**Kick-off: benchtop automatic screwdriving machine with its own screw supply**

Power-strip makers still close their housings by hand, which is slow and leaves screws out. We will build a machine for them, 200 a year. They run it all shift in a dry assembly room, and their own fitters repair it.

**The work**
- The housing is 76 × 370 × 36 mm, or 378 mm long over the ears at its cord end. The cord may already be fitted and must not drag.
- It takes twelve M3 × 8 pan-head screws in two rows 60 mm apart, from 24 to 350 mm from the plain end. Heads sit 4 mm deep in 7 mm wells, over 2.5 mm pilots.
- We need two finished housings, 24 screws, every 45 s. One operator takes 20 s to change two housings.
- Each screw must meet its pilot within 0.5 mm. Torque must be adjustable from 0.5 to 1.2 N m.
- A load may weigh up to 10 kg.

**The place**
- A bench 1.4 m wide and 1.2 m deep, with 1.0 m of height, must hold everything, moving parts included.
- The complete machine may weigh 110 kg at most.
- Supply is 220 V, 360 W (the screw supply may have its own lead), and dry air at 0.5 MPa.

**Safety and upkeep**
- One stop button to ISO 13850 halts every drive. Releasing it starts nothing.
- Dropped screws must not reach live parts.
- A fitter with hex keys must be able to change worn tooling without re-teaching positions, and reach the electrics without lifting the machine.

This is a mid-priced machine: cost matters, but a stopped line costs the customer more. The maker is a small machining and sheet-metal shop. It has no money for moulds or casting patterns, and two fitters do all the assembly.

---

## Twenty-four screws in 45 seconds

One stroke takes about 2.5 s: 0.3 s to bring the bit down, 1.0 s to turn the screw (16 turns at 1,000 rpm), 0.3 s back up, and 0.9 s for lifting, moving and lowering. That settles most of the layout.

| Question | Chosen | Rejected, and why |
|---|---|---|
| Drivers | Two, 122 mm apart, one per housing | One: 24 × 2.5 = 60 s |
| Loading | Two tables, worked in turn | One: 30 s driving + 20 s loading = 50 s |
| Front-to-rear motion | Tables move, bridge stands | Moving bridge: the beam plate adds 3.7 kg to a 13 kg head, both ends need driving, and it sweeps over the operator's hands |
| Screw supply | Blown through hoses | Picked from a rail: about 1.5 s more per stroke from the far table, so 48 s |
| Vertical drive | Ball screw | Belt on the same pulley: 200 N × 11.5 mm = 2.3 N m held, against 1.2 N m running |
| Frame | Bolted plate | Casting: needs a pattern. Weldment: must be machined after welding |

## Travel, and what it does to the bench

The outermost screws need 340 mm of X and 326 mm of Y, so both get 400 mm. Z drives its screws 89 mm below the top of its 100 mm. The tables stand 280 mm apart, which leaves 28 mm between their trays. Each tray runs behind its fixture to carry the cords, and at full travel its end is 1,089 mm from the console's front. The feeder stands at the left on its own feet.

## Three belt axes from one set of pieces

X and both Y axes share motor, pulley, idler, tensioner and clamp. A 24-tooth, 3 mm pulley moves 72 mm a turn, so 800 mm/s is 667 rpm with no gearbox. At 100 N the motor gives 1.15 N m. A table of about 7 kg with its 10 kg load then accelerates at 6 m/s².

The belt is set to 55 N a run. Its middle is 13.5 mm from the motor's face: 110 N × 13.5 mm = 1.5 N m on the shaft. A tighter belt would load the motor's bearings more, but with the clamp near the motor, the short run already goes loose when the long one pulls with 57 N, and at the 170 N peak the belt could jump teeth. The motors need stronger bearings for a tighter belt, or the drives must be limited to less than 57 N, which leaves a loaded table about 3 m/s².

Each table rides on one 20 mm rail with two blocks 71 mm apart. The worst screw is 200 mm from the saddle's middle. Both drivers, with their slides' weight, and the presser feet push with 260 N, so 260 × 200 / 71 + 130 = 860 N on one block. The loaded table's weight adds less than 200 N, and a push 50 mm beside the rail adds 13 N m of roll. All this is light for blocks rated at about 10 kN and 200 N m of roll.

## Driver thrust runs up into the beam

A 16 mm cylinder at 0.5 MPa pushes each driver with 100 N. The 12 × 10 mm ball screw must hold 200 N from the drivers and 40 N from the feet, less 40 N of weight, as the slides' own weight rests on the work: 200 N against 450 N rated. A ball screw runs back, so the Z motor has a power-off brake.

The beam is a 15 × 154 mm plate, and the bits are 190 mm ahead of its middle. With the head in the middle, each half takes 25 N m and twists about 0.0018 rad over 309 mm. The bits, 300 mm lower, swing about 0.5 mm under full thrust. By then the screw's tip is in its pilot, which guides it.

## Holding a blown screw until it bites

A pan-head screw is 10.4 mm long and cannot turn over in a 6.5 mm hose. In the nose a 90° cone in two sprung jaws stops its head. The jaws come down to 1 mm over the housing, so the tip is 3 mm into the pilot before the head leaves them. The slide needs 56 of its 60 mm.

In the feeder, two blades lift screws out of a hopper 30 times a minute. They slide down 36° ramps onto vibrating tracks, and a shuttle at each end drops one into its hose.

## Materials and processes for 200 machines

| Pieces | Material | Process and what it asks |
|---|---|---|
| Frame, beds, beam, carriages, tool plate, brackets | 6061-T6 | Milled from plate, mostly in two set-ups; edge holes drilled in jigs |
| Idlers, presser feet | 6061-T6 | Turned |
| Deck, console, pan, upright covers, feeder case | DC01, 1.2 mm | Laser, brake, powder coat; one bend radius |
| Y covers, beam front cover | 5052, 2 mm | Laser, brake, powder coat; they span a whole travel |
| Bed walls, guard tray | 5052, 1.2 mm | Laser; tray bent |
| Z cover, hopper, hold-down plate, flags | 304 | Laser; bent where needed |
| Noses, jaws | 16MnCr5 | Milled, case-hardened where screws rub; pin holes ground |
| Blades, tracks, shuttles | 42CrMo4 | Milled |
| Presser rods | 42CrMo4 | Turned, ground, chromed |
| Nipples, couplers, sleeves, blade shaft | 303 | Turned; shaft ground |
| Escapement body | Brass | Milled |
| Fixtures, trays | Phenolic laminate | Milled |
| Connecting rod, window frame | Acetal | Milled |
| Bezel, window pane | Acrylic | Laser |
| Springs | 304; spring steel for the jaws | Coiled |
| Controller board | FR4 | Etched, components placed |

Aluminium keeps the weight down: the beam would weigh 11 kg in steel. Motors, guides, ball screw, screwdrivers, pneumatics, supplies, relays and cable chain are bought.

## Stop circuit, drawer and hoses

A safety relay watches both contacts of the stop button and closes only on the start button. It cuts all eleven drives, including the feeder's, and the slides lift.

The electrics stand on a pan that slides out to the front. Each Y bed is a closed trough whose walls stand 1.5 mm above the deck, to keep dropped screws out. The Z motor's cables and the driver leads rise inside the right upright's cover and follow the chain to the head. The screw hoses are laid in 60 mm bends, because a flattened bore would stop a 5.6 mm head.

## Built in units, repaired in units

1. Bolt up the base, then drop in both finished Y units on dowels.
2. Fit deck, saddles, covers, table plates and fixtures.
3. Raise the bridge with its X drive, then add the Z unit and the tool plate.
4. Lay the chain, slide in the pan, and close console and rear cover.
5. Build the feeder from its base up and connect it.

A nose comes off with two M3 screws outside its jaws and the hose's union nut, and the bit's bush centres it again. The tool plate returns on two 6 mm dowels.

## Check against the brief

- **45 s for 24 screws:** to be tested; 12 × 2.5 = 30 s by calculation.
- **0.5 mm at the pilot:** to be tested. Pocket play is 0.2 mm, the screw's play in the jaws 0.1 mm and the nose's on its bush 0.1 mm. That leaves 0.1 mm for the axes and the frame's flex under the feet, which has to be worked out; if they need more, the pockets must be tighter.
- **Housing and cord:** the pockets, 76.4 × 385 mm at the ears' height, take the housing with its ears. The tray has lips 12 mm high at its sides and a third inside its rear end, so a cord must lie coiled; to be tested. Without the third lip the coil would slide out when the table starts at 6 m/s², unless its friction were above 6 / 9.81 = 0.61.
- **Torque:** met, 0.39 to 1.76 N m against 0.5 to 1.2.
- **10 kg load:** guide and drive carry it by calculation; buffer stops at full speed (½ × 17 × 0.8² = 5.4 J) to be tested.
- **Bench:** open. The machine takes about 1,200 × 1,089 mm without guards, which leaves 111 mm of depth for them.
- **Height:** 880 mm at the air fittings; the leads' bow with Z up is to be measured.
- **Mass:** rated at 80 kg; with the feeder I estimate about 90 kg without guards, to be weighed.
- **360 W:** to be tested. Supplies and drivers add up to 200 + 75 + 96 = 371 W before losses, but they do not all peak together. The draw of each step, with losses, has to be worked out; where it passes 360 W, the control must keep drivers and axes from running at once.
- **Air:** to be tested; the cylinder forces are worked at the full 0.5 MPa, with nothing taken off for regulator and valve.
- **Stop function:** provided, to be tested. ISO 13850 asks for a yellow ground, so the button needs a yellow ring on the white console.
- **Dropped screws:** to be tested. The gaps round the beds are 0.5 mm. The cable notch on top of the right upright's cover is 24 × 42 mm and would let screws in, so a rubber plug, slit for the cables, is glued into it. It leaves about 3 mm beside a cable, and a screw's head is 5.6 mm.
- **Tooling and electrics:** missed. The screws of the machine's covers and drawer have hex sockets, as cross-heads would need a driver, and the hose's union nut is knurled for tightening by hand, as a smooth one would need spanners; its grip is to be tested. In the feeder, worn blades and shuttles still need a spanner for the nuts on the case and the shuttles' rods, and a cross-head driver for the hopper. How to fasten these for hex keys has to be worked out. The machine need not be lifted, but the drawer must be held as it comes out over the bench's edge. It needs telescopic slides with end stops, and the room for them beside the pan has to be worked out. Return to position is to be tested.
- **All shift:** not shown. Each driver makes 960 strokes an hour; the life of bits, jaws, belts and cylinders has to be worked out.
- **Screws left out:** to be tested; sensors count each screw into its hose, and the drivers signal torque.
- **Cost:** not costed; parts, and the two fitters' hours for 200 machines a year, must be reckoned before release.

Trade-offs I accept: another screw size needs other blades, jaws, tracks and escapement, and a larger head also other noses and hoses. Still open: the slide cylinders have no end switches, so a table could move with a bit still down. Each needs one at the top of its stroke, which isn't in the model yet, and the control must wait for it. Guarding is missed: there is no guard or light curtain, though hands come near a moving table. The machine needs guards with a door before each table, locked while that table moves, and a screen that keeps hands at the open table from the head and the other table. Light curtains would need more depth than the bench has left: braked at 6 m/s², a table stops from 0.8 m/s in 0.13 s, and a hand at 2 m/s comes 270 mm nearer meanwhile. How the screen lets the head across, and whether the doors fit the bench's depth, has to be worked out; how long a table coasts has to be measured. The model below has neither this nor what the list above leaves to be worked out, and it can't be released without them.

design.py (build123d, millimetres) builds the pieces and their assembly, and ends with product, the parts list, where each made piece names the folder of its shop programs. Its other words: bodies: what moves as one, the first standing still; joins: how the copies of a body hold; joints: a tree, each at 0 in the pose drawn; stops: copies that meet at the end of a range; loops: pins that close a linkage; couples: gears, screws, belts and cables; followers: pushed along until they touch; springs: their two ends; cables: drawn only; order: each copy with the way it comes from, and how far; show: about six seconds of the product at work; beside: lies by the product; carries: the load of its use; yearly: how many are made in a year; spec: the ratings, loads, sizes and flows of such a product; drives: what moves each axis; tools: tool points with their payload. Part 1 of 6:

FILE: design.py
"""Benchtop screwdriving robot with two tables, two drivers and a twin blow feeder.

Each piece is drawn about the datum of its unit (base, Y unit, belt drive, table, head, tool station, feeder),
so that one hole pattern serves the pieces on both sides of a joint and the screws between them.
"""

from collections import defaultdict
from contextlib import contextmanager
from dataclasses import dataclass, replace
from math import asin, atan2, cos, degrees, hypot, radians, sin, sqrt, tan

from build123d import *


RIGHT, LEFT, BACK, FRONT, UP, DOWN = (Vector(v) for v in ((1, 0, 0), (-1, 0, 0), (0, 1, 0), (0, -1, 0), (0, 0, 1), (0, 0, -1)))
SIDES = (-1, 1)
CUT = Mode.SUBTRACT
PITCH = {3: 0.5, 4: 0.7, 5: 0.8, 6: 1, 8: 1.25}
CLEARANCE = {3: 3.4, 4: 4.5, 5: 5.5, 6: 6.6, 8: 9}
COUNTERBORE = {3: 6.5, 4: 8, 5: 10, 6: 11}
CLINCH_HOLE = {3: 4.2, 4: 5.4}
CAP, PAN, BUTTON, DOWEL = "ISO4762", "ISO7045", "ISO7380", "ISO2338"
WASHER_D, WASHER_T = {3: 6, 4: 8}, 0.8  # serrated lock washers DIN 6798, as tightened
DOWEL_SEAT, DOWEL_SLIP, DOWEL_STEP, DOWEL_LEAD = {4: 3.98, 5: 4.98, 6: 5.98}, {4: 4.02, 6: 6.02}, 0.2, 0.3  # reamed for m6 dowels


@dataclass(frozen=True)
class Screws:
    """Like screws or dowels that point along way; spots lie where the thread or the seat begins, grip below the heads."""

    kind: str
    m: int
    length: float
    grip: float
    way: Vector
    spots: list
    washer: float = 0

    def moved(self, place):
        return replace(self, way=turned(place, self.way), spots=[(place * Pos(p)).position for p in self.spots])

    def only(self, k):
        return replace(self, spots=[self.spots[k]])

    @property
    def heads(self):
        return [Vector(p) - self.way * self.grip for p in self.spots]

    @property
    def depth(self):
        """Full thread: one and a half pitches past the tips."""
        return round(self.length - self.washer - self.grip + 1.5 * PITCH[self.m] + 0.25, 1)


@dataclass(frozen=True)
class SemsScrews(Screws):
    """Screws that clamp only sheet stretch too little to stay tight, so each carries a captive serrated lock washer"""

    washer: float = WASHER_T


def turned(place, way):
    return (place * Pos(way)).position - place.position


def aim(at, way):
    return Location(Plane(at, z_dir=way))


def datum(at, x_dir, z_dir):
    return Location(Plane(at, x_dir=x_dir, z_dir=z_dir))


def polar(radius, angle):
    return radius * cos(radians(angle)), radius * sin(radians(angle))


def both(half, about=0):
    return about - half, about + half


def grid(xs, ys, zs):
    """Every point of the given coordinates; a single number stands for itself."""
    xs, ys, zs = (v if isinstance(v, (tuple, list, range)) else [v] for v in (xs, ys, zs))
    return [(x, y, z) for x in xs for y in ys for z in zs]


# ---- Sheet and plate
T, R = 1.2, 1.2  # steel covers: thickness and inside bend radius
FOLD = T + R
THICK = 2  # the aluminium covers, which span a whole travel: thickness and inside bend radius
GAP = 0.2  # between covers
PLATE, THIN_PLATE = 15, 12

# ---- Base; datum: the floor under the middle of the console's front edge
BASE_W, BASE_D = 620, 780
FOOT_H, FOOT_D, DECK_Z = 20, 30, 170
CREASE_Z, SLOPE_RUN, SEAM_Y = 45, 87, 107
SLOPE = Plane((0, 0, CREASE_Z), x_dir=RIGHT, z_dir=(0, CREASE_Z - DECK_Z, SLOPE_RUN))
SLOPE_L = hypot(SLOPE_RUN, DECK_Z - CREASE_Z)
BUTTON_ROW, STOP_X, START_X, LOAD_X = 82, -239, -158, 220
SCREEN_X, SCREEN_W, SCREEN_H = 11, 121, 91
BEZEL_W, BEZEL_H, BEZEL_R, BEZEL_T = 183, 141, 10, 1
SCREEN_STUDS = grid(both(82, SCREEN_X), both(45, BUTTON_ROW), 0)
FRAME_X = BASE_W / 2 - T
INNER_X, SIDE_X = FRAME_X - PLATE, FRAME_X - PLATE / 2
PAN_Z, FRAME_TOP, REAR_Y = FOOT_H + T, DECK_Z - T, BASE_D - T
PAN_X, PAN_TOP, PAN_RIM, RUNNER_W = INNER_X - GAP, PAN_Z + T, 15, 32  # the pan is a drawer: it slides out to the front once the console is off
FRONT_BAR_Y = both(15, SEAM_Y)
CROSS_Y, CROSS_W, CROSS_Z = (260, 672), PLATE, (82, 132)
SIDE_WINDOWS, WINDOW_Z = ((135, 235), (285, 540), (682, 758)), (48, 145)
CABLE_WAY_Y, CABLE_WAY_Z, CABLE_WAY_R = (585, 651), (58, 138), 15
CROSS_SLOTS = [(x, 104) for x in (-185, 0, 185)]
DECK_SCREW_X = (-290, -112, 112, 290)
DECK_RAIL_SCREWS = Screws(CAP, 5, 30, 21, DOWN, grid(0, CROSS_Y, CROSS_Z[1]))
FEET = Screws("stud", 8, 16, T, UP, grid(both(SIDE_X), (125, 750), PAN_Z))
CROSS_SCREWS = [Screws(CAP, 6, 20, 8.5, LEFT * s, grid(s * INNER_X, CROSS_Y, (94, 120))) for s in SIDES]
FRONT_BAR_SCREWS = Screws(CAP, 5, 20, 9.5, DOWN, grid(both(SIDE_X - 1), SEAM_Y, FRAME_TOP - PLATE))
RUNNER_SCREWS = SemsScrews(PAN, 4, 10, T, UP, grid(both(SIDE_X), (260, 440, 618), PAN_Z))
PAN_FRONT_SCREWS = SemsScrews(PAN, 4, 8, T, DOWN, grid(both(PAN_X - 9), 70, PAN_Z))
PAN_REAR_SCREWS = SemsScrews(PAN, 4, 8, T, FRONT, grid(both(120), REAR_Y, PAN_Z + 9))
DECK_FRONT_SCREWS = SemsScrews(PAN, 4, 10, T, DOWN, grid(DECK_SCREW_X, SEAM_Y + 7, FRAME_TOP))
DECK_TOP_SCREWS = SemsScrews(PAN, 4, 10, T, DOWN, grid(both(SIDE_X - 1), (452, 750), FRAME_TOP))
DECK_SIDE_SCREWS = [SemsScrews(PAN, 4, 10, T, LEFT * s, grid(s * FRAME_X, (205, 480, 715), (32, 159))) for s in SIDES]
CONSOLE_TOP_SCREWS = SemsScrews(PAN, 4, 10, T, DOWN, grid(DECK_SCREW_X, SEAM_Y - 7, FRAME_TOP))
CONSOLE_SIDE_SCREWS = [SemsScrews(PAN, 4, 10, T, LEFT * s, grid(s * FRAME_X, SEAM_Y - 7, (40, 125))) for s in SIDES]
REAR_SCREWS = SemsScrews(PAN, 4, 10, T, FRONT, grid(both(SIDE_X), REAR_Y, (55, 135)))

# ---- Electrics on the pan and the rear cover
DRIVE_AT = {axis: Pos(x, 590, PAN_TOP) for axis, x in (("y1", -116), ("x", -23), ("z", 70), ("y2", 164))}
DRIVER_BOX_AT = [Pos(x, 430, PAN_TOP) for x in (140, 230)]
MOTOR_SUPPLY_AT, LOGIC_SUPPLY_AT = Pos(-165, 440, PAN_TOP), Pos(20, 440, PAN_TOP)
RELAY_AT, SAFETY_AT, TERMINALS_AT = Pos(-215, 320, PAN_TOP), Pos(-125, 320, PAN_TOP), Pos(-240, 600, PAN_TOP)
EARTH_AT, LUG_END = datum((-205, 690, PAN_Z), FRONT, UP), Vector(14, 0, T + 2.8)
BOARD_L, BOARD_W, BOARD_T, STANDOFF_H = 180, 110, 1.6, 10
BOARD_AT = Pos(0, 190, PAN_Z + STANDOFF_H)
BOARD_PLUGS = {**{name: (x, 40) for name, x in (("relay", -74), ("y1", -58), ("x", -38), ("supply", -20), ("z", -3), ("y2", 17), ("driver 1", 34), ("driver 2", 48),
                                               ("feeder 1", 62), ("feeder 2", 76))},
               **{name: (x, -40) for name, x in (("stop", -74), ("start", -62), ("y1 home", -48), ("screen", -30), ("fan", -14), ("load", 0), ("y2 home", 16),
                                                ("brake", 32), ("z home", 46), ("valve", 60), ("x home", 74))}}
UNIT_SIZE = {"Motor supply": (215, 115, 30), "Logic supply": (97, 99, 30), "Stepper drive": (75, 100, 34), "Driver controller": (70, 100, 40),
             "Stop relay": (48, 58, 42), "Safety relay": (48, 75, 42), "Mains terminals": (48, 30, 22),
             "Feeder supply": (30, 99, 82), "Feeder controller": (56, 110, 60), "Feeder relay": (48, 36, 36)}
DRIVE_SCREWS = Screws(PAN, 4, 8, 3, DOWN, grid(0, both(56), 0))
RELAY_SCREWS = Screws(PAN, 4, 8, 3, DOWN, grid(both(30), 0, 0))
MOTOR_SUPPLY_SCREWS = SemsScrews(PAN, 4, 5, T, UP, grid(both(75), both(25), 0))  # a supply's case takes 3 mm of screw and no more
LOGIC_SUPPLY_SCREWS = SemsScrews(PAN, 3, 5, T, UP, grid(both(27.5), 0, 0))
BOARD_SCREWS = SemsScrews(PAN, 3, 6, BOARD_T, DOWN, grid((-BOARD_L / 2 + 5, 0, BOARD_L / 2 - 5), both(BOARD_W / 2 - 5), 0))
PAN_CLINCHES = [DRIVE_SCREWS.moved(p) for p in (*DRIVE_AT.values(), *DRIVER_BOX_AT)] + [RELAY_SCREWS.moved(p) for p in (RELAY_AT, SAFETY_AT, TERMINALS_AT)]
INLET_AT, FAN_AT = datum((-240, BASE_D, 95), LEFT, BACK), datum((0, REAR_Y, 90), RIGHT, FRONT)
REAR_EARTH_AT = datum((-185, BASE_D, 55), LEFT, FRONT)
SIGNAL_AT = [datum((x, BASE_D, 55), LEFT, BACK) for x in (225, 260)]
INLET_SCREWS = Screws(PAN, 3, 8, 3, DOWN, grid(both(20), 0, 0))
FAN_SCREWS = SemsScrews(PAN, 4, 10, T, UP, grid(both(35.75), both(35.75), 0))
VENT_PITCH, VENT_W = 9, 4

# ---- Bought motion parts. Guides: rail width, height, counterbore; block width, length, holes across and along, thread
GUIDE_20 = dict(w=20, h=15.5, sink=(9.5, 8.5), top=28, block=(42, 69), holes=(32, 32), m=5)
GUIDE_15 = dict(w=15, h=15, sink=(7.5, 5.3), top=28, block=(34, 61.4), holes=(26, 26), m=4)
GUIDE_12 = dict(w=12, h=8, sink=(6, 4.5), top=13, block=(27, 45.4), holes=(20, 20), m=3)
GUIDE_TOP, RAIL_PITCH = 28, 60
BLOCK_20_SCREWS = Screws(CAP, 5, 12, 6.5, DOWN, grid(both(16), both(16), GUIDE_TOP))
BLOCK_15_SCREWS = Screws(CAP, 4, 10, 5.5, DOWN, grid(both(13), both(13), GUIDE_TOP))
BLOCK_12_SCREWS = Screws(CAP, 3, 10, 7, DOWN, grid(both(10), both(10), GUIDE_12["top"]))
BLOCK_20_Y = both(35.5)
MOTOR_HOLES, MOTOR_PILOT, MOTOR_SHAFT, SHAFT_L, FLAT = 47.14, 38.1, 8, 21, 0.5  # NEMA 23 face
MOTOR_SCREWS = Screws(CAP, 4, 16, 5, UP, grid(both(MOTOR_HOLES / 2), both(MOTOR_HOLES / 2), 0))
BEARING_SEAT, FLOATING_SEAT = 15.99, 16.02  # 16 M7 and 16 G7, for bearings 688
BUSH_OVERSIZE = 0.03  # the bushes are s7 outside, for H7 seats
BUFFER_D, LONG_BUFFER, X_BUFFER, SHORT_BUFFER_D, SHORT_BUFFER = 16, 20, 15, 12, 5  # polyurethane on the belt axes, rubber on Z
BUFFER_STUD = Screws("stud", 4, 8, 0, DOWN, [(0, 0, 0)])
SENSOR_SCREWS = Screws(PAN, 3, 8, 3, DOWN, grid(0, both(9.5), 0))


def rail_pins(guide, side, ys):
    """Two dowels that are a rail's reference edge: it is pushed against them and then screwed down."""
    return Screws(DOWEL, 4, 8, 2, DOWN, grid(side * (guide["w"] / 2 + 2), ys, 0))


# ---- Belt drive of X, Y1 and Y2; datum: the idler's axis on the plate's face, y toward the motor
# The belt runs wholly over the motor's shaft and is set to 55 N a run: 1.5 N m at the motor's face, which its bearings are rated for
TRAVEL, BELT_SPAN, MM_A_TURN, PULLEY_TEETH, MOTOR_WALL, MOTOR_POCKET = 400, 519, 72, 24, 3, 59
BELT_IN, BELT_OUT, BELT_Z, FLANGE_D = 11.1, 12.6, (3, 18), 28
BELT_MID, IDLER_Z = sum(BELT_Z) / 2, (2, 19)
SLEEVE_BORE, SLEEVE_D, SLEEVE_FLANGE, SLEEVE_L = 5.05, 8.005, (10, 1), 8.5  # 8 k5; two meet inside the idler, between its inner rings
YOKE_W, YOKE_Y, YOKE_Z, YOKE_WALL, ANCHOR_Y = 14, (-26, 7), (-6, 26), 10, -33
CLAMP_HOME, CLAMP_L, CLAMP_T, GRIP_T = 75, 40, 10, 7  # the clamp stays clear of sensor and pulley while a buffer gives
HOME_SENSOR_Y, FLAG_LEAD = 32, 8  # the flag trips the sensor this far ahead of the buffer
FLAG_REACH = CLAMP_HOME - HOME_SENSOR_Y + FLAG_LEAD
FLAG_X = BELT_IN - GRIP_T - T
MOTOR_AT, HOME_SENSOR_AT = Pos(0, BELT_SPAN, -MOTOR_WALL), Pos(FLAG_X + T / 2, HOME_SENSOR_Y, 0)
FLANGE_SCREWS = replace(MOTOR_SCREWS, kind=BUTTON, length=8, grip=MOTOR_WALL, way=DOWN)
PULLEY_SET_Z, PULLEY_SETS = MOTOR_WALL + BELT_MID, ((BACK, MOTOR_SHAFT / 2 - FLAT), (RIGHT, MOTOR_SHAFT / 2))  # set screws, on the flat and beside it
AXLE = Screws(DOWEL, 5, 28, -1, DOWN, [(0, 0, YOKE_Z[1])])
PINCH_SCREWS = Screws(CAP, 4, 18, BELT_OUT - FLAG_X, RIGHT, grid(BELT_OUT, both(6), 22.5))
CLAMP_SCREWS = Screws(CAP, 4, 14, 5.5, DOWN, grid(BELT_OUT + CLAMP_T / 2, both(14), GUIDE_TOP))
TENSION_SCREW = Screws(CAP, 5, 30, YOKE_Y[0] - ANCHOR_Y + PLATE, BACK, [(0, YOKE_Y[0], BELT_MID)])
STOP_W, STOP_H, ANCHOR_H, STOP_BUFFER_AT = 30, 40, 27, aim((0, 0, GUIDE_TOP + 6), BACK)
STOP_SCREWS = Screws(CAP, 4, 30, ANCHOR_H - 4.5, DOWN, grid(both(9.5), -PLATE / 2, 0))

# ---- Y unit; datum: the middle of the bed's top
Y_X, Y_MID, BED_Z = 140, 456, CROSS_Z[1] + THIN_PLATE
Y_UNIT_AT = [Pos(s * Y_X, Y_MID, BED_Z) for s in SIDES]
BED_W, BED_L, Y_RAIL_L = 110, 610, 560
BED_POCKET_X, BED_POCKET_Y, BED_FLOOR = (-5, 41), [both(58, y) for y in (-120, 8, 136)], 3  # from below, so that the bed stays closed
BED_WALL_Z = (-THIN_PLATE, GUIDE_TOP - 0.5)  # stands proud of the deck: bed, walls and end blocks are a trough that keeps dropped screws from the electrics
Y_END = BED_L / 2 - PLATE
Y_RAIL_AT, Y_DRIVE_AT = Pos(-20, 0, 0), Pos(24, -Y_END - ANCHOR_Y, 0)
Y_COVER_W, Y_COVER_TOP, Y_COVER_LIP = 122, 53, 11.5
Y_BUFFER_AT = aim((0, -Y_END, GUIDE_TOP + BUFFER_D / 2), BACK)  # above the guide blocks
Y_RAIL_SCREWS = Screws(CAP, 5, 16, 7, DOWN, grid(0, range(-270, 271, RAIL_PITCH), 0))
Y_RAIL_PINS = rail_pins(GUIDE_20, -1, both(240))
BED_SCREWS = Screws(CAP, 6, 16, 5.5, DOWN, grid(both(47), [y - Y_MID for y in CROSS_Y], -THIN_PLATE))
BED_DOWELS = Screws(DOWEL, 6, 16, 9, DOWN, grid(30, [y - Y_MID for y in CROSS_Y], -THIN_PLATE))
BED_WALL_SCREWS = [SemsScrews(PAN, 4, 8, T, LEFT * s, grid(s * BED_W / 2, (-260, -56, 180), -THIN_PLATE / 2)) for s in SIDES]
END_BLOCK_SCREWS = Screws(CAP, 5, 25, THIN_PLATE, UP, grid(both(44), -Y_END - PLATE / 2, 0))
Y_COVER_SCREWS = SemsScrews(PAN, 4, 10, THICK, BACK, grid(both(40), -BED_L / 2, 33))
ENDS = (Pos(), Rot(0, 0, 180))

# ---- Table; datum: the middle of the saddle's underside
Y_FROM_HOME = (110, 96)
SADDLE_L, SADDLE_W, SADDLE_H, CHEEK_T = 140, 152, 28, 12
TABLE_W, TABLE_T = 200, 10
FIXTURE_W, FIXTURE_L, FIXTURE_H, FIXTURE_Y, FIXTURE_Z = 232, 404, 50, -235, SADDLE_H + TABLE_T
SPACING = 122  # of the pockets, and of the drivers
WORK_W, WORK_L, WORK_H, WORK_HOLE_X, WORK_HOLE_Y = 76, 370, 36, 30, (24, 84, 186, 255, 318, 350)
WORK_EAR, WORK_PLAY = (6, 8, 12), 0.2  # width, length and height of the housing's ears; its play each way in the pocket
POCKET_W, POCKET_Y, POCKET_R = WORK_W + 2 * WORK_PLAY, (FIXTURE_Y + 11, FIXTURE_Y + 396), 8
POCKET_Z, LEDGE_H = FIXTURE_Z + 10, 22  # a ledge under the ears locates the housing lengthwise
WORK_Y = POCKET_Y[0] + WORK_PLAY
FINGER_GAP_Y = (FIXTURE_Y + 181, FIXTURE_Y + 231)
CORD_NOTCH_X, CORD_NOTCH_DEPTH = [both(10, x) for x in (-42, 81)], 8
TRAY_Y, LIP_T, LIP_H = (SADDLE_L / 2 + 1, FIXTURE_Y + 668), 10, 22
LIP_SKIRT = 3  # below the tray's floor, so that the lower screws stand two diameters from the lip's edge
WORK_WELL, HEAD_OVER_BIT = 4, 1  # how deep a screw's head sits, and how far the bit's tip stays above its underside
JAW_CLEARANCE = 1  # over the housing while driving: the screw is then 3 into its pilot when its head leaves the jaws
Y_BLOCKS_AT = [Y_RAIL_AT * Pos(0, y, -GUIDE_TOP) for y in BLOCK_20_Y]
Y_CLAMP_AT = Y_DRIVE_AT * Pos(0, CLAMP_HOME + TRAVEL / 2, -GUIDE_TOP)
TABLE_SCREWS = Screws(CAP, 5, 16, 4.5, DOWN, grid(both((SADDLE_W - CHEEK_T) / 2), both(55), SADDLE_H))
FIXTURE_SCREWS = Screws(CAP, 5, 12, 4.5, DOWN, grid(both(SPACING / 2), both(35), FIXTURE_Z))
FIXTURE_DOWELS = Screws(DOWEL, 6, 16, 9, DOWN, grid(both(86), 15, FIXTURE_Z))
TRAY_SCREWS = Screws(CAP, 5, 14, 4, DOWN, grid(both(SPACING / 2), (88, 135), FIXTURE_Z))
LIP_FLOOR_SCREWS = [Screws(CAP, 4, 20, LIP_T, LEFT * s, grid(s * FIXTURE_W / 2, (83, 127, 238, 328, 373, 418), SADDLE_H + 5)) for s in SIDES]
LIP_FIXTURE_SCREWS = [Screws(CAP, 4, 20, LIP_T, LEFT * s, grid(s * FIXTURE_W / 2, (83, 127), FIXTURE_Z + 5)) for s in SIDES]
REAR_LIP_W = 16  # its screws, too, stand two diameters from the edges
REAR_LIP_SCREWS = Screws(CAP, 4, 16, 7.5, DOWN, grid((-80, 0, 80), TRAY_Y[1] - REAR_LIP_W / 2, FIXTURE_Z))

# ---- Bridge, on the base's datum
BRIDGE_Y, BRIDGE_TOP, BRIDGE_X = (558, 678), 632, 338
UPRIGHT_Y = (BRIDGE_Y[0] + T, BRIDGE_Y[1] - T)
UPRIGHT_POCKET_Y, UPRIGHT_POCKET_Z, UPRIGHT_WEB = (578, 658), (180, 475), 6  # under the cover
BEAM_Y, BEAM_Z = 605, (476.5, BRIDGE_TOP - T)
BEAM_MID_Y = BEAM_Y + PLATE / 2
FRONT_COVER_Z, COVER_EAR, COVER_RETURN, TOP_LIP = (496, 585), (16, 14), 8, 14
X_RAIL_Z, X_RAIL_X = (514, 588), (-305, 221)  # lower rail and left ends
X_RAILS_AT = [datum((0, BEAM_Y, z), DOWN, FRONT) for z in X_RAIL_Z]
X_DRIVE_AT = datum((-259, BEAM_Y, 555.5), DOWN, FRONT)
X_MOTOR = (X_DRIVE_AT * MOTOR_AT).position
X_ANCHOR_AT = X_DRIVE_AT * Pos(0, ANCHOR_Y, 0)
POST_T, POST_Y, POST_Z = 12, both(8, BRIDGE_Y[0] + THICK + 8), (500, 580)
POST_BUFFER_Z = 548
POST_BUFFERS_AT = [aim((s * (FRAME_X - POST_T), POST_Y[0] + 9, POST_BUFFER_Z), LEFT * s) for s in SIDES]
MOTOR_WAY = (650, 540)  # cable hole in the uprights
HOOD_HALF, HOOD_DEPTH, HOOD_EAR = 36, 33, 18  # over the X motor
X_RAIL_SCREWS = Screws(CAP, 4, 20, 9.7, DOWN, grid(0, range(-296, 185, RAIL_PITCH), 0))
X_RAIL_PINS = rail_pins(GUIDE_15, 1, (-266, 154))  # under the lower rail; the upper is set by the carriage
UPRIGHT_SCREWS = [Screws(CAP, 8, 30, PLATE, LEFT * s, grid(s * FRAME_X, (574, 662), (45, 148))) for s in SIDES]
UPRIGHT_DOWELS = [Screws(DOWEL, 6, 20, 10, LEFT * s, grid(s * FRAME_X, 574, (75, 118))) for s in SIDES]
BEAM_SCREWS = [Screws(CAP, 6, 20, 8.5, LEFT * s, grid(s * FRAME_X, BEAM_MID_Y, (492, 530, 606))) for s in SIDES]
BEAM_DOWELS = [Screws(DOWEL, 6, 16, 9, LEFT * s, grid(s * FRAME_X, BEAM_MID_Y, (505, 578))) for s in SIDES]
POST_SCREWS = [Screws(CAP, 5, 25, PLATE, LEFT * s, grid(s * FRAME_X, sum(POST_Y) / 2, (525, 560))) for s in SIDES]
FRONT_COVER_SCREWS = SemsScrews(PAN, 4, 10, THICK, BACK, grid(both(FRAME_X - POST_T / 2), POST_Y[0], (509, 571)))
UPRIGHT_COVER_SCREWS = [SemsScrews(PAN, 4, 8, T, way, grid(both(FRAME_X + 9), y, (217, 402))) for way, y in zip((BACK, FRONT), UPRIGHT_Y)]
TOP_COVER_SCREWS = SemsScrews(BUTTON, 4, 8, T, DOWN, grid(both(298), BEAM_MID_Y, BEAM_Z[1]))
CAP_SCREWS = SemsScrews(BUTTON, 4, 8, T, DOWN, grid(-FRAME_X - 10, (578, 606), BEAM_Z[1]))
LOWER_COVER_SCREWS = SemsScrews(PAN, 4, 8, T, UP, grid((-270, -90, 90, 270), BEAM_MID_Y, BEAM_Z[0]))
COVER_LAP_SCREWS = SemsScrews(PAN, 4, 6, T, FRONT, grid((-270, -90, 90, 270), UPRIGHT_Y[1], BRIDGE_TOP - 12))
HOOD_SCREWS = SemsScrews(PAN, 4, 6, T, FRONT, grid(both(20, X_MOTOR.X), BRIDGE_Y[1], both(HOOD_HALF + 11, X_MOTOR.Z)))
VALVE_AT, REGULATOR_AT = Pos(BRIDGE_X, 592, 552), Pos(BRIDGE_X, 600, 272)
VALVE_LEAD, LEAD_HOLE = (645, 590), 10  # its hole in the cover
RISER_NOTCH_X, RISER_NOTCH_Y, RISER_NOTCH_R, PLUG_LAYER = BRIDGE_X - FOLD - 1.6, (584, 626), 5, 1.2  # where the cables come out for the chain
PLUG_SLOTS = ((BRIDGE_X - 14.4, BRIDGE_X - 5.4), (588.6, 601.9)), ((BRIDGE_X - 12, BRIDGE_X - 6), (600, 620.9))  # for the two driver leads, and for the thinner cables
VALVE_SCREWS = Screws(PAN, 3, 25, 22, LEFT, [(0, -9, 12), (0, 9, -12)])
REGULATOR_SCREWS = SemsScrews(PAN, 4, 6, 2, LEFT, grid(0, both(28), 10))

# ---- Head; datum: the Z base's front face, on its centre line, level with the middle of the Z stroke
HEAD_AT, X_FROM_HOME, Z_TRAVEL = Pos(-164, 542, 500), 46, 100
Z_COVER_W, Z_COVER_Y, Z_COVER_TOP = 126, -61, 320
Z_SLOT_X, Z_SLOT_W, Z_SLOT_Z = 25, 14, (-102, 187)
Z_BASE_X, Z_BASE_Z = Z_COVER_W / 2 - T, (-140, 216)
CARRIAGE_AT = Pos(0, 0, 10)
Z_SPAN = both(Z_TRAVEL / 2, -CARRIAGE_AT.position.Z)
WEB_X, STRIKER_Z = (-82, 60), both(13, POST_BUFFER_Z - HEAD_AT.position.Z)
STRIKER_X = both(FRAME_X - POST_T - X_BUFFER - TRAVEL / 2, X_FROM_HOME - TRAVEL / 2 - HEAD_AT.position.X)  # these faces of the X carriage meet the buffers
WEB_Y, ARM_X, ARM_Z = (25, 35), both(WEB_X[1]), ((-20, -7), (90, 115))
X_BLOCK_X = both(31.3, HEAD_AT.position.X - 31)
X_BLOCKS_AT = [HEAD_AT.inverse() * rail * Pos(0, x, 0) for rail in X_RAILS_AT for x in X_BLOCK_X]
X_CLAMP_AT = HEAD_AT.inverse() * X_DRIVE_AT * Pos(0, CLAMP_HOME + X_FROM_HOME, 0)
Z_RAIL_AT, Z_RAIL_L = datum((-Z_SLOT_X, 0, 0), RIGHT, FRONT), 248
Z_CARRIAGE_W, Z_CARRIAGE_H, Z_CARRIAGE_Y = 100, 140, (-GUIDE_TOP - THIN_PLATE, -GUIDE_TOP)
Z_BLOCKS_AT = [Z_RAIL_AT * Pos(0, y, 0) for y in BLOCK_20_Y]
Z_STOPS_AT = [Z_RAIL_AT * end * Pos(0, -(Z_CARRIAGE_H + Z_TRAVEL) / 2 - SHORT_BUFFER, 0) for end in ENDS]
SCREW_X, SCREW_Y, SCREW_D, SCREW_LEAD = 22, -16, 12, 10
SCREW_AT = Pos(SCREW_X, SCREW_Y, 0)
SUPPORT_Z, THRUST_Z, CAP_T, NIP = both(6), (155, 175), 4, 0.3  # the thrust bearings stand proud by NIP, so that the cap clamps them
NUT_BRACKET_Z, NUT_D, NUT_FLANGE = (Z_CARRIAGE_H / 2, Z_CARRIAGE_H / 2 + 16), 22, 8
COUPLING_Z, COUPLING_SET_Z = (192, 222), (199, 212)
Z_MOTOR_AT = datum((SCREW_X, SCREW_Y, Z_BASE_Z[1] + THIN_PLATE), RIGHT, DOWN)
Z_SENSOR_AT = datum((Z_CARRIAGE_W / 2 + T / 2, 0, 140), RIGHT, FRONT)
TOOL_Y, TOOL_W, TOOL_Z = -77, 262, (-139, 67)
RIB_W, RIB_H, RIB_L = 12, 80, Z_CARRIAGE_Y[0] - TOOL_Y - THIN_PLATE
Z_BASE_SCREWS = Screws(CAP, 5, 16, 6.5, BACK, grid(both(54.5), THIN_PLATE, (sum(ARM_Z[0]) / 2, ARM_Z[1][1] - 5.5)))  # beside the Z carriage, within a key's reach
Z_RAIL_SCREWS = replace(Y_RAIL_SCREWS, spots=grid(0, range(-90, 91, RAIL_PITCH), 0))
Z_RAIL_PINS = rail_pins(GUIDE_20, -1, both(105))
SUPPORT_SCREWS = Screws(CAP, 4, 30, 22.5, BACK, grid(both(14, SCREW_X), 0, 0))
SUPPORT_DOWELS = Screws(DOWEL, 4, 10, 4, BACK, grid(both(7, SCREW_X), 0, 0))
THRUST_SCREWS = Screws(CAP, 5, 40, 32, BACK, grid(both(20, SCREW_X), 0, sum(THRUST_Z) / 2))
THRUST_DOWELS = replace(SUPPORT_DOWELS, spots=grid(both(13, SCREW_X), 0, THRUST_Z[0] + 4.5))
BEARING_CAP_SCREWS = Screws(CAP, 3, 10, CAP_T + NIP, DOWN, grid(both(12, SCREW_X), both(11, SCREW_Y), THRUST_Z[1] - NIP))
NUT_BRACKET_SCREWS = Screws(CAP, 5, 20, 10.5, DOWN, grid(both(12, SCREW_X), sum(Z_CARRIAGE_Y) / 2, NUT_BRACKET_Z[0]))
NUT_SCREWS = Screws(CAP, 4, 16, NUT_FLANGE, DOWN, grid(both(14, SCREW_X), both(8, SCREW_Y), NUT_BRACKET_Z[1]))
MOTOR_PLATE_SCREWS = Screws(CAP, 5, 16, 6.5, DOWN, grid((-45, -18, 36), THIN_PLATE / 2, Z_BASE_Z[1]))
RIB_SCREWS = Screws(CAP, 4, 30, 20.5, BACK, grid(both(Z_SLOT_X), Z_CARRIAGE_Y[0], 0))
TOOL_SCREWS = Screws(CAP, 5, 40, 31.5, BACK, grid(both(Z_SLOT_X), Z_CARRIAGE_Y[0], both(30)))
TOOL_DOWELS = Screws(DOWEL, 6, 35, 29, BACK, grid(both(Z_SLOT_X), Z_CARRIAGE_Y[0], 15))  # through the ribs, so that the tool plate goes back to its place
Z_FLAG_SCREWS = SemsScrews(PAN, 3, 6, T, LEFT, grid(Z_CARRIAGE_W / 2, sum(Z_CARRIAGE_Y) / 2, (46, 62)))
Z_COVER_SCREWS = [SemsScrews(PAN, 4, 8, T, LEFT * s, grid(s * Z_BASE_X, THIN_PLATE / 2, (-110, 45, 200))) for s in SIDES]
Z_COVER_TOP_SCREWS = SemsScrews(PAN, 3, 6, 0, BACK, grid(both(56), Z_COVER_Y, Z_COVER_TOP - 16))
CHAIN_BRACKET_SCREWS = SemsScrews(PAN, 4, 8, T, FRONT, grid(-36, THIN_PLATE, (175, 192)))

# ---- Cable chain: from its fixed end leftward, round the loop, to the head
LINK_P, LINK_H, LINK_W, CHAIN_Y, CHAIN_X = 34, 25, 48, 602, 280
LOOP_BENDS, FLAT_LINKS, RESTING_LINKS, LINK_STOPS = (10, 40, 40, 40, 40, 10), 16, 10, (-4, 45)
CHAIN_BENDS, LOOP_PIN = [0] * FLAT_LINKS + [*LOOP_BENDS, 0], FLAT_LINKS + 2
CHAIN_PINS = [k for k in range(RESTING_LINKS, len(CHAIN_BENDS)) if k != LOOP_PIN]


def chain_places():
    place, places = Pos(CHAIN_X, CHAIN_Y, BRIDGE_TOP + LINK_H / 2) * Rot(0, 180, 0), []
    for bend in CHAIN_BENDS:
        places.append(place * Rot(0, bend, 0))
        place = places[-1] * Pos(LINK_P, 0, 0)
    return places


LINKS_AT = chain_places()
FIXED_END_SCREWS = Screws(BUTTON, 4, 10, 2 + T, UP, grid((11, 22), BEAM_MID_Y - CHAIN_Y, LINK_H / 2 + T))
MOVING_END_SCREWS = Screws(BUTTON, 4, 6, 2, DOWN, grid(17, both(10), -LINK_H / 2))

# ---- Tool station; datum: the tool plate's front face behind a driver, level with the head's datum
STATIONS_AT = [Pos(s * SPACING / 2, TOOL_Y, 0) for s in SIDES]
AXIS_Y, STROKE, NECK_D, BIT_D, BIT_TIP = -42, 60, 30, 4, -142
MINI_RAIL_AT, MINI_RAIL_Z, MINI_BLOCK_Z = datum((0, 0, 0), RIGHT, FRONT), (-83, 62), 18
MINI_BLOCK_AT = MINI_RAIL_AT * Pos(0, MINI_BLOCK_Z, 0)
SLIDE_W, SLIDE_Y, SLIDE_Z = 53, (-23, -13), (-11, 36)
CLAMP_Z, CLAMP_FRONT, CLAMP_SPLIT = (12, 33), -65, 0.5
CYLINDER_X, CYLINDER_Y, SHELF_Z, LUG_T = 40, -26, (38, 46), 9
COUPLER_D, COUPLER_L, PORT_Z = 16, 35, (14, 128)
HOLDER_W, HOLDER_Y, HOLDER_Z, CHANNEL_W, BRIDGE_Z = 77, -55, (-136, -105), (36.6, 26), (-130, -120)
BIT_BUSH, BIT_BUSH_FLANGE = (BIT_D + 0.2, 6, 14), (9, 1)  # bore, outside, length: it guides the bit, and its end centres the nose
PRESSER_X, PRESSER_TRAVEL, PRESSER_Z, PRESSER_FOOT = 26, 20, (-205, -94), (19, 11)
PLUG_Z, FERRITE_L, BAIL_Z, BAIL_D, FORK_L, FORK_PITCH = (174, 182), 35, 165, 1.6, 36, 11
PRESSER_SOLE, PRESSER_THREAD, PRESSER_COLLAR, PRESSER_FLANGE = -208, 11, 7, (13, 1.5)
PRESSER_D, PRESSER_BUSH = 5.95, (6.02, 10)  # the rod is ground under size, for its chrome and for play in a pressed 6 x 10 bush
PRESSER_SEAT = HOLDER_Z[0] - PRESSER_FLANGE[1]
PRESSER_COLLAR_Z = (PRESSER_Z[0] + PRESSER_THREAD + 2, PRESSER_SEAT - PRESSER_TRAVEL)  # meets the bush at the end of the travel
PRESSER_SPRING, JAW_SPRING = (0.8, 9, PRESSER_SEAT - PRESSER_SOLE - PRESSER_FOOT[1]), (0.5, 5, 5.3)  # wire, outside, fitted length
JAW_SPRING_SEAT = JAW_SPRING[1] + 0.2  # its pockets in nose and jaw
NOSE_AT = Pos(0, AXIS_Y, BRIDGE_Z[0])
NOSE_L, NOSE_HALF, NOSE_DEPTH, NOSE_FLANGE, SCREW_WAY = 40, 5.5, 15, (36, 5), 6.2  # the way passes an M3 pan head
INLET_ANGLE, INLET_FORK, INLET_L = 35, -30, 24
HOSE_D, STUB_M, STUB_PITCH, STUB_SEAT = 8, 9, 0.5, 7  # an 8 x 6.5 hose is pushed into a nipple, whose stub is screwed in
NIPPLE_BORE, NIPPLE_HEX, NIPPLE_L, HOSE_SEAT = 6.1, (12, 4), 16, 8
UNION_M, UNION_D, UNION_Z, UNION_CORE = 12, 14, (10, 22), 10.6  # M12 x 1, as on a compression fitting for 8 mm tube
STUB_Z, NIPPLE_THREAD_Z, STUB_CORE = (-5, -1), (6, NIPPLE_L), 8.3
FERRULE_CONE = ((4.5, NIPPLE_L), (4.05, NIPPLE_L - 2))  # radius and height: the union nut's ferrule closes on the hose in it
HOSE_SOCKET = (*FERRULE_CONE, (4.05, HOSE_SEAT), (3.4, HOSE_SEAT), (NIPPLE_BORE / 2, HOSE_SEAT - 1))  # the hose butts on a step and a funnel follows, so that no edge stops a screw
INLET_WAY = Vector(0, -sin(radians(INLET_ANGLE)), cos(radians(INLET_ANGLE)))
INLET_MOUTH = Vector(0, 0, INLET_FORK) + INLET_WAY * INLET_L
JAW_PIVOT, JAW_T, JAW_L, JAW_SPRING_Z, JAW_OPENS = (9, 0, -34), 8, 30, 14, 6
JAW_EYE, JAW_TAIL, JAW_POCKET = 3.5, (-1.5, 2.5), 2.5  # from the pin's centre: the metal round it, and the tail's two faces; the depth of the spring's pocket
JAW_PIN_D, JAW_PIN_FITS = 3.01, (3, 3.05)  # a 3 m6 dowel at its upper limit: tight in the nose, which is ground P6, and free in the jaw
JAW_SEAT = ((3.2, -7), (3.2, -22), (1.6, -23.6), (1.6, -JAW_L - 1))  # radius and height: a 90 degree cone stops the head, and the shank hangs in the bore below it
JAW_SNOUT, JAW_SLEEVE_Z, JAW_SLEEVE_T = (4.3, -19.5), (-29, -21), 1.2
MINI_RAIL_SCREWS = Screws(CAP, 3, 10, 3.5, DOWN, grid(0, range(-73, 53, 25), 0))
MINI_RAIL_PINS = rail_pins(GUIDE_12, 1, (-60, 40))
CRADLE_PINS = Screws(DOWEL, 4, 8, 2, FRONT, grid(GUIDE_12["block"][0] / 2 + 2, SLIDE_Y[1], both(12, MINI_BLOCK_Z)))  # against the block's reference side
DRIVER_SCREWS = Screws(CAP, 4, 30, 19, BACK, grid(both(21), AXIS_Y + CLAMP_SPLIT, (17, 28)))
LUG_SCREWS = Screws(CAP, 4, 16, LUG_T, UP, grid(both(19), sum(SLIDE_Y) / 2, SLIDE_Z[0]))
COUPLER_SCREW = Screws(CAP, 6, 20, LUG_T, UP, [(0, 0, 0)])
BRACKET_SCREWS = Screws(CAP, 4, 16, 8, BACK, grid(both(15), 0, 54))
HOLDER_SCREWS = Screws(CAP, 5, 16, 6.5, FRONT, grid(both(PRESSER_X), 0, (-126, -112)))
HOLDER_DOWELS = Screws(DOWEL, 4, 10, 4, BACK, grid(both(33.5), 0, -119))
NOSE_SCREWS = Screws(CAP, 3, 10, NOSE_FLANGE[1], UP, grid(both(14.5), 0, 0))  # outside the jaws, so that the nose comes off whole

# ---- Feeder; datum: the top of its base plate, under the middle of the case's front edge
FEEDER_W, FEEDER_D, FEEDER_H, FEEDER_BASE_T, FEEDER_FOOT_H = 268, 416, 200, 10, 15
FEEDER_AT = Pos(-631, 298, FEEDER_FOOT_H + FEEDER_BASE_T)
FEEDER_X, PANEL_Y = FEEDER_W / 2 - T, 8
PANEL = datum((0, PANEL_Y, 0), RIGHT, FRONT)
BUZZER_AT, DIAL_AT, COUNTER_AT, GAUGE_AT, AIR_KNOB_AT = (PANEL * Pos(p) for p in ((-104, 151), (-104, 88), (-11, 158), (87, 161), (87, 33)))
TRIGGERS_AT, NEEDLES_AT = [PANEL * Pos(-104, z) for z in (53, 26)], [PANEL * Pos(87, z) for z in (115, 84)]
FEEDER_INLET_AT, FEEDER_AIR_AT = (datum((x, FEEDER_D, 60), LEFT, BACK) for x in (-95, 60))
FEEDER_EARTH_AT = datum((-55, FEEDER_D, 25), LEFT, FRONT)
LID_W, LID_Y, LID_R, LID_OPENS = 186, 42, 10, 105
LID_FLANGE, LID_FLANGE_Y = 12, (60, 408)
GUARD_X, GUARD_Y, GUARD_Z, GUARD_LEDGE = 91, LID_Y + 12, (182, 195.4), 16  # a screwed-in tray under the lid, which opens only to the hopper
CASE_STUD_X, CASE_STUD_Y = both(113), (26, FEEDER_D - 18)  # they tie the tops of both panels to the case
WINDOW_Y, WINDOW_FRAME, WINDOW_OPENING, FRAME_T, FRAME_STEP, PANE_T = 302, (152, 112), (124, 80), 10, 5, 3
HANDLE_Y, HANDLE_SPAN, HANDLE_H, HANDLE_D, HANDLE_R = 78, 110, 34, 8, 14
HINGES_AT = [Pos(x, FEEDER_D + 3.5, FEEDER_H - 4.5) for x in both(60)]
HINGE_STUDS, LEAF_T = grid(both(12), -19, 4.5), 1.5
HINGE_SCREWS = SemsScrews(PAN, 3, 6, LEAF_T, FRONT, grid(both(12), -3.5, -17))
FEEDER_FEET = Screws("stud", 6, 8, 0, UP, grid(both(105), (40, 340), -FEEDER_BASE_T))
PANEL_SCREWS = SemsScrews(PAN, 4, 8, T, BACK, grid(both(80), PANEL_Y + T, -FEEDER_BASE_T / 2))
BACK_PANEL_SCREWS = SemsScrews(PAN, 4, 8, T, FRONT, grid((-80, 0, 80), FEEDER_D - T, -FEEDER_BASE_T / 2))
CASE_SCREWS = [SemsScrews(PAN, 4, 8, T, LEFT * s, grid(s * FEEDER_X, (65, 208, 365), -FEEDER_BASE_T / 2)) for s in SIDES]
GAUGE_SCREWS = SemsScrews(PAN, 3, 6, 2, DOWN, [(28 * cos(radians(a)), 28 * sin(radians(a)), 0) for a in (90, 210, 330)])
HANDLE_SCREWS = SemsScrews(PAN, 4, 10, T, UP, grid(both(HANDLE_SPAN / 2), HANDLE_Y, FEEDER_H))
WINDOW_SCREWS = Screws(PAN, 3, 10, PANE_T + T, UP, grid(both(69), both(48, WINDOW_Y), FEEDER_H))
GUARD_FRONT_SCREWS = SemsScrews(PAN, 4, 8, T, DOWN, grid(both(70), GUARD_Y + 9, GUARD_Z[0]))
GUARD_REAR_SCREWS = SemsScrews(PAN, 4, 8, T, FRONT, grid(both(20), FEEDER_D - T, GUARD_Z[0] + 7.7))

# ---- Inside the feeder
# Each blade rises round the crest of its fixed track to just above it, so that the screws slide off downhill; from a full track they ride back into the hopper
PIVOT_Y, PIVOT_Z, BLADE_EDGE, BLADE_L, BLADE_HUB, BLADE_BOSS, BLADE_DOWN, BLADE_GAP = 270, 105, 23, 108, 8.5, 12, 30, 1
ROCKER_L, CRANK_L, ROD_L, LEVER_W, LEVER_T, ROD_T = 40, 22, 65, 20, 8, 5
BLADE_R, BLADE_SWING = hypot(BLADE_L, BLADE_EDGE), 2 * degrees(asin(CRANK_L / ROCKER_L))
CREST_R, RAMP, RAMP_STEP, RAMP_BLEND = 33, 36, 1.5, 15  # the ramp lies a step below the raised blade, and is steep enough for dry screws
CREST_DIP = 15  # behind the pivot the track's underside slopes down, so that the crest reaches below the lowered blade's lip and closes the hopper's floor
TRACK_X, TRACK_T, TRACK_Z, TRACK_Y, SLOT_W, SLOT_DEPTH = 25, 8, (PIVOT_Z - 2, PIVOT_Z + BLADE_EDGE), 137.8, 3.3, 10  # the slot passes an M3 shank
BLADE_AT = Pos(0, PIVOT_Y, PIVOT_Z) * Rot(-BLADE_DOWN, 0, 0)
ROD_AT = BLADE_AT * Pos(0, -ROCKER_L, 0) * Rot(90 + BLADE_SWING / 2, 0, 0)
CRANK_AT = ROD_AT * Pos(0, -ROD_L - CRANK_L, 0) * Rot(180, 0, 0)
HOPPER_X, HOPPER_TOP, FEEDER_CHEEK_T = 76, GUARD_Z[0], 8
LEVER_X = -HOPPER_X - FEEDER_CHEEK_T - 2 - GAP
SHAFT_D, SHAFT_X, SHAFT_PLAY = 8, (-95, 95), 0.03
SHAFT_FLATS, FLAT_W = (LEVER_X - LEVER_T / 2, -TRACK_X, TRACK_X, LEVER_T / 2 - LEVER_X), 6.5  # for the set screws
FLOOR_V, WALL_R, WALL_LEAN = BLADE_EDGE + 0.5, BLADE_R + BLADE_GAP, 13  # the back wall follows the blades' tips and closes their slots
FLOOR_U = (-8, (WALL_R - FLOOR_V * sin(radians(BLADE_DOWN - WALL_LEAN))) / cos(radians(BLADE_DOWN - WALL_LEAN)))
HOPPER_FLOOR = BLADE_AT * Pos(0, 0, FLOOR_V)
HOPPER_LIP, HOPPER_VALLEY = ((HOPPER_FLOOR * Pos(0, u, 0)).position for u in FLOOR_U)
HOPPER_KNEE = Vector(0, PIVOT_Y + WALL_R, PIVOT_Z - WALL_R * tan(radians(WALL_LEAN / 2)))
BRUSH_Z = PIVOT_Z + 33.5  # the bristles clear a seated head by 1; the back of the brush closes the gates above them
GEARMOTOR_AT = CRANK_AT * datum((-HOPPER_X, 0, 0), BACK, LEFT)
VIBRATOR_Y, TRACK_BRIDGE_T, HOLD_DOWN_Z, FLARE_Y, FLARE = 185, 8, TRACK_Z[1] + 3, PIVOT_Y - 10, polar(10, 30)
SHIM_T, SETTING = 1, 2  # the shim is chosen for the tracks' height; vibrator and stand move this far each way in their slots, for the gaps at the tracks' ends
ESCAPE_X, ESCAPE_Y, ESCAPE_Z, ESCAPE_WALL = 66, (112, 141), (TRACK_Z[1] - 30, TRACK_Z[1] + 4), 10
SHUTTLE_Y, SHUTTLE_W, SHUTTLE_Z, SHUTTLE_STROKE = 131, 12, TRACK_Z[1] - 8.5, 15  # an M3 x 8 screw stands on this floor as high as it hung in the track
NOTCH_Y, DROP_Y = 134.2, 133.8  # the notch takes one head and no more; the outlet lies under that head
SHUTTLE_MID, SHUTTLE_PLAY = (SHUTTLE_Z + ESCAPE_Z[1]) / 2, 0.15  # play on each of its four sides
SHUTTLE_END, SPANNER_GAP = 13, 8  # from the notch to the face for the rod's lock nut; the channel opens at each end for a spanner on that nut
SHUTTLE_ROD = Screws("rod", 4, 5, 0, LEFT, [(SHUTTLE_END, 0, 0)])
SHUTTLE_ROD_TIP = TRACK_X + SHUTTLE_END - SHUTTLE_ROD.length - ESCAPE_X
OUTLETS = grid(both(TRACK_X + SHUTTLE_STROKE), DROP_Y, ESCAPE_Z[0])
STAND_X, FULL_Y, RING_Z = 24, 232, 42
TRACK_SENSORS_AT = [Pos(s * TRACK_X, FULL_Y, HOLD_DOWN_Z + T) * Rot(0, 0, 90 - 90 * s) for s in SIDES]  # they stop the blades over a full track
RING_SENSORS_AT = [Pos(0, 0, RING_Z) * Rot(0, 90 - 90 * s, 0) for s in SIDES]  # they count each screw that goes down a hose
VIBRATOR_AT, MANIFOLD_AT, FEEDER_CONTROL_AT = Pos(0, VIBRATOR_Y, 0), Pos(108, 215, 0), Pos(-98, 125, 0)
FEEDER_SUPPLY_AT, FEEDER_RELAY_AT = Pos(108, 340, 0), Pos(-20, 66, 0)
FEEDER_UNIT_SCREWS = Screws(CAP, 4, 16, FEEDER_BASE_T, UP, grid(0, both(20), 0))
FEEDER_SUPPLY_SCREWS = Screws(CAP, 3, 10, 7, UP, grid(0, both(27.5), 0))
VIBRATOR_SCREWS = Screws(CAP, 4, 18, FEEDER_BASE_T + SHIM_T, UP, grid(0, both(20), SHIM_T))
CHEEK_SCREWS = Screws(CAP, 4, 20, FEEDER_BASE_T, UP, grid(both(HOPPER_X + FEEDER_CHEEK_T / 2), (226, 330), 0))
STAND_SCREWS = Screws(CAP, 5, 20, FEEDER_BASE_T, UP, grid(both(15), ESCAPE_Y[0] + 6, 0))
HOPPER_SCREWS = [Screws(PAN, 4, 12, FEEDER_CHEEK_T, LEFT * s, [(s * HOPPER_X, 295, 138), (s * HOPPER_X, 332, 115)]) for s in SIDES]
GEARMOTOR_SCREWS = Screws(CAP, 3, 8, 4.5, DOWN, grid(both(11), both(11), 0))
BRUSH_SCREWS = Screws(PAN, 3, 8, 3, BACK, grid((-45, 0, 45), HOPPER_LIP.Y - T, BRUSH_Z + 28))
TRACK_SCREWS = Screws(CAP, 4, 16, TRACK_BRIDGE_T, UP, grid(0, both(15, VIBRATOR_Y + 3), TRACK_Z[0]))
SPACER_STUDS = Screws("stud", 4, 16, TRACK_BRIDGE_T, DOWN, grid(0, both(15, VIBRATOR_Y), TRACK_Z[0] - TRACK_BRIDGE_T))
HOLD_DOWN_SCREWS = SemsScrews(PAN, 4, 8, T, DOWN, grid(0, both(15, VIBRATOR_Y), HOLD_DOWN_Z))
TRACK_SENSOR_SCREW = Screws(PAN, 3, 10, 6, DOWN, [(-15, 0, 0)])
RING_SENSOR_SCREWS = Screws(CAP, 3, 12, 6, LEFT, grid(STAND_X, ESCAPE_Y[0] + 6, both(6)))

ESCAPE_SCREWS = Screws(CAP, 5, 50, ESCAPE_Z[1] - ESCAPE_Z[0] + 6, DOWN, grid(both(15), ESCAPE_Y[0] + 6, ESCAPE_Z[0]))
ESCAPE_COVER_SCREWS = Screws(CAP, 4, 14, 6, DOWN, grid(both(55), ESCAPE_Y[0] + 6, ESCAPE_Z[1]))


# ---- Features. Each acts on the part that is being built.
def block(xs, ys, zs, mode=Mode.ADD):
    with Locations((min(xs), min(ys), min(zs))):
        Box(max(xs) - min(xs), max(ys) - min(ys), max(zs) - min(zs), align=Align.MIN, mode=mode)


def rounds(d, spots, way, length, mode=Mode.ADD):
    with Locations(*[aim(p, way) for p in spots]):
        Cylinder(d / 2, length, align=(Align.CENTER, Align.CENTER, Align.MIN), mode=mode)


def holes(d, spots, way, depth):
    rounds(d, spots, way, depth, CUT)


def disc(d, zs, mode=Mode.ADD):
    rounds(d, [(0, 0, min(zs))], UP, max(zs) - min(zs), mode)


def raise_up(sketch, axis, span, mode=Mode.ADD):
    """Extrudes a sketch along an axis; it is drawn in (y, z) for X, in (x, z) for Y and in (x, y) for Z."""
    plane = {"X": Plane.YZ.offset(min(span)), "Y": Plane.XZ.offset(-max(span)), "Z": Plane.XY.offset(min(span))}[axis]
    add(extrude(plane * sketch, max(span) - min(span), dir=plane.z_dir, mode=Mode.PRIVATE), mode=mode)


def outline(points):
    """A polygon; a third number rounds that corner."""
    with BuildSketch() as sketch:
        Polygon(*[p[:2] for p in points], align=None)
        for u, v, radius in (p for p in points if len(p) == 3 and p[2]):
            fillet(sketch.vertices().sort_by_distance((u, v, 0))[0], radius)
    return sketch.sketch


def prism(axis, points, span, mode=Mode.ADD):
    raise_up(outline(points), axis, span, mode)


def slab(axis, us, vs, span, radius, mode=Mode.ADD):
    with BuildSketch() as sketch:
        with Locations((sum(us) / 2, sum(vs) / 2)):
            RectangleRounded(max(us) - min(us), max(vs) - min(vs), radius)
    raise_up(sketch.sketch, axis, span, mode)


def slots(axis, centres, length, width, span, angle=0, mode=CUT):
    with BuildSketch() as sketch:
        with Locations(*centres):
            SlotOverall(length, width, rotation=angle)
    raise_up(sketch.sketch, axis, span, mode)


def hexagon(across, zs, mode=Mode.ADD):
    with BuildSketch() as sketch:
        RegularPolygon(across / 2, 6, major_radius=False)
    raise_up(sketch.sketch, "Z", zs, mode)


def spun(points, mode=Mode.ADD):
    """A body of revolution about z, from (radius, z) points."""
    add(revolve(Plane.XZ * outline(points), Axis.Z, mode=Mode.PRIVATE), mode=mode)


def folded(axis, line, span, t=T):
    """Sheet that lies to the left of a line of corners, with a bend of one thickness' radius at each."""
    line = [Vector(p) for p in line]
    ways = [(b - a).normalized() for a, b in zip(line, line[1:])]
    near, far = [], []
    for corner, before, after in zip(line, [ways[0], *ways], [*ways, ways[-1]]):
        turn = before.cross(after).Z
        shifted = corner + UP.cross(before + after) * (t / (1 + before.dot(after)))
        radii = (0, 0) if abs(turn) < 1e-6 else (2 * t, t) if turn > 0 else (t, 2 * t)
        near.append((corner.X, corner.Y, radii[0]))
        far.append((shifted.X, shifted.Y, radii[1]))
    prism(axis, near + far[::-1], span)


def passes(*patterns):
    for s in patterns:
        holes(CLEARANCE[s.m], s.spots, -s.way, s.grip)


def sunk(*patterns):
    for s in patterns:
        passes(s)
        holes(COUNTERBORE[s.m], s.heads, -s.way, 20)


def blind(d, spots, way, depth):
    """Holes that end in the drill's point."""
    with Locations(*[aim(p, way) for p in spots]):
        spun([(0, 0), (d / 2, 0), (d / 2, depth), (0, depth + d / 2 * tan(radians(31)))], CUT)


def tapped(*patterns, through=0):
    """Tapped holes: through a wall of that thickness, or blind, with the tap drill's run-on."""
    for s in patterns:
        holes(s.m, s.spots, s.way, through or s.depth)
        if not through:
            blind(s.m - PITCH[s.m], s.spots, s.way, s.depth + 2 * PITCH[s.m])


def threaded(*patterns):
    """Tapped holes of a bought part."""
    for s in patterns:
        holes(s.m, s.spots, s.way, s.depth)


def clinched(*patterns):
    for s in patterns:
        holes(CLINCH_HOLE[s.m], s.spots, s.way, T)


def slotted(*patterns):
    """Slots along y for upright screws."""
    for s in patterns:
        slots("Z", [p[:2] for p in map(tuple, s.spots)], CLEARANCE[s.m] + 2 * SETTING, CLEARANCE[s.m], (s.heads[0].Z, Vector(s.spots[0]).Z), 90)


def nipple_seats(spots, way):
    holes(STUB_M, spots, way, STUB_SEAT - 1)
    holes(STUB_M - STUB_PITCH, spots, way, STUB_SEAT)


def seat(d, at, way, depth, lead=0.4):
    """A bore with a lead-in chamfer."""
    with Locations(aim(at, way)):
        spun([(0, 0), (d / 2 + lead, 0), (d / 2, lead), (d / 2, depth), (0, depth)], CUT)


def dowel_holes(d, m, spots, way, depth):
    """Reamed to depth, in a drilled hole that goes on a little."""
    for p in spots:
        seat(d, p, way, depth, DOWEL_LEAD)
    blind(m - 2 * DOWEL_STEP, spots, way, depth + 0.5)


def dowelled(*patterns):
    """Press seats; each dowel stops with its chamfer on the step where the reamer ended."""
    for s in patterns:
        dowel_holes(DOWEL_SEAT[s.m], s.m, s.spots, s.way, round(s.length - s.grip - s.m / 12 + DOWEL_STEP, 1))
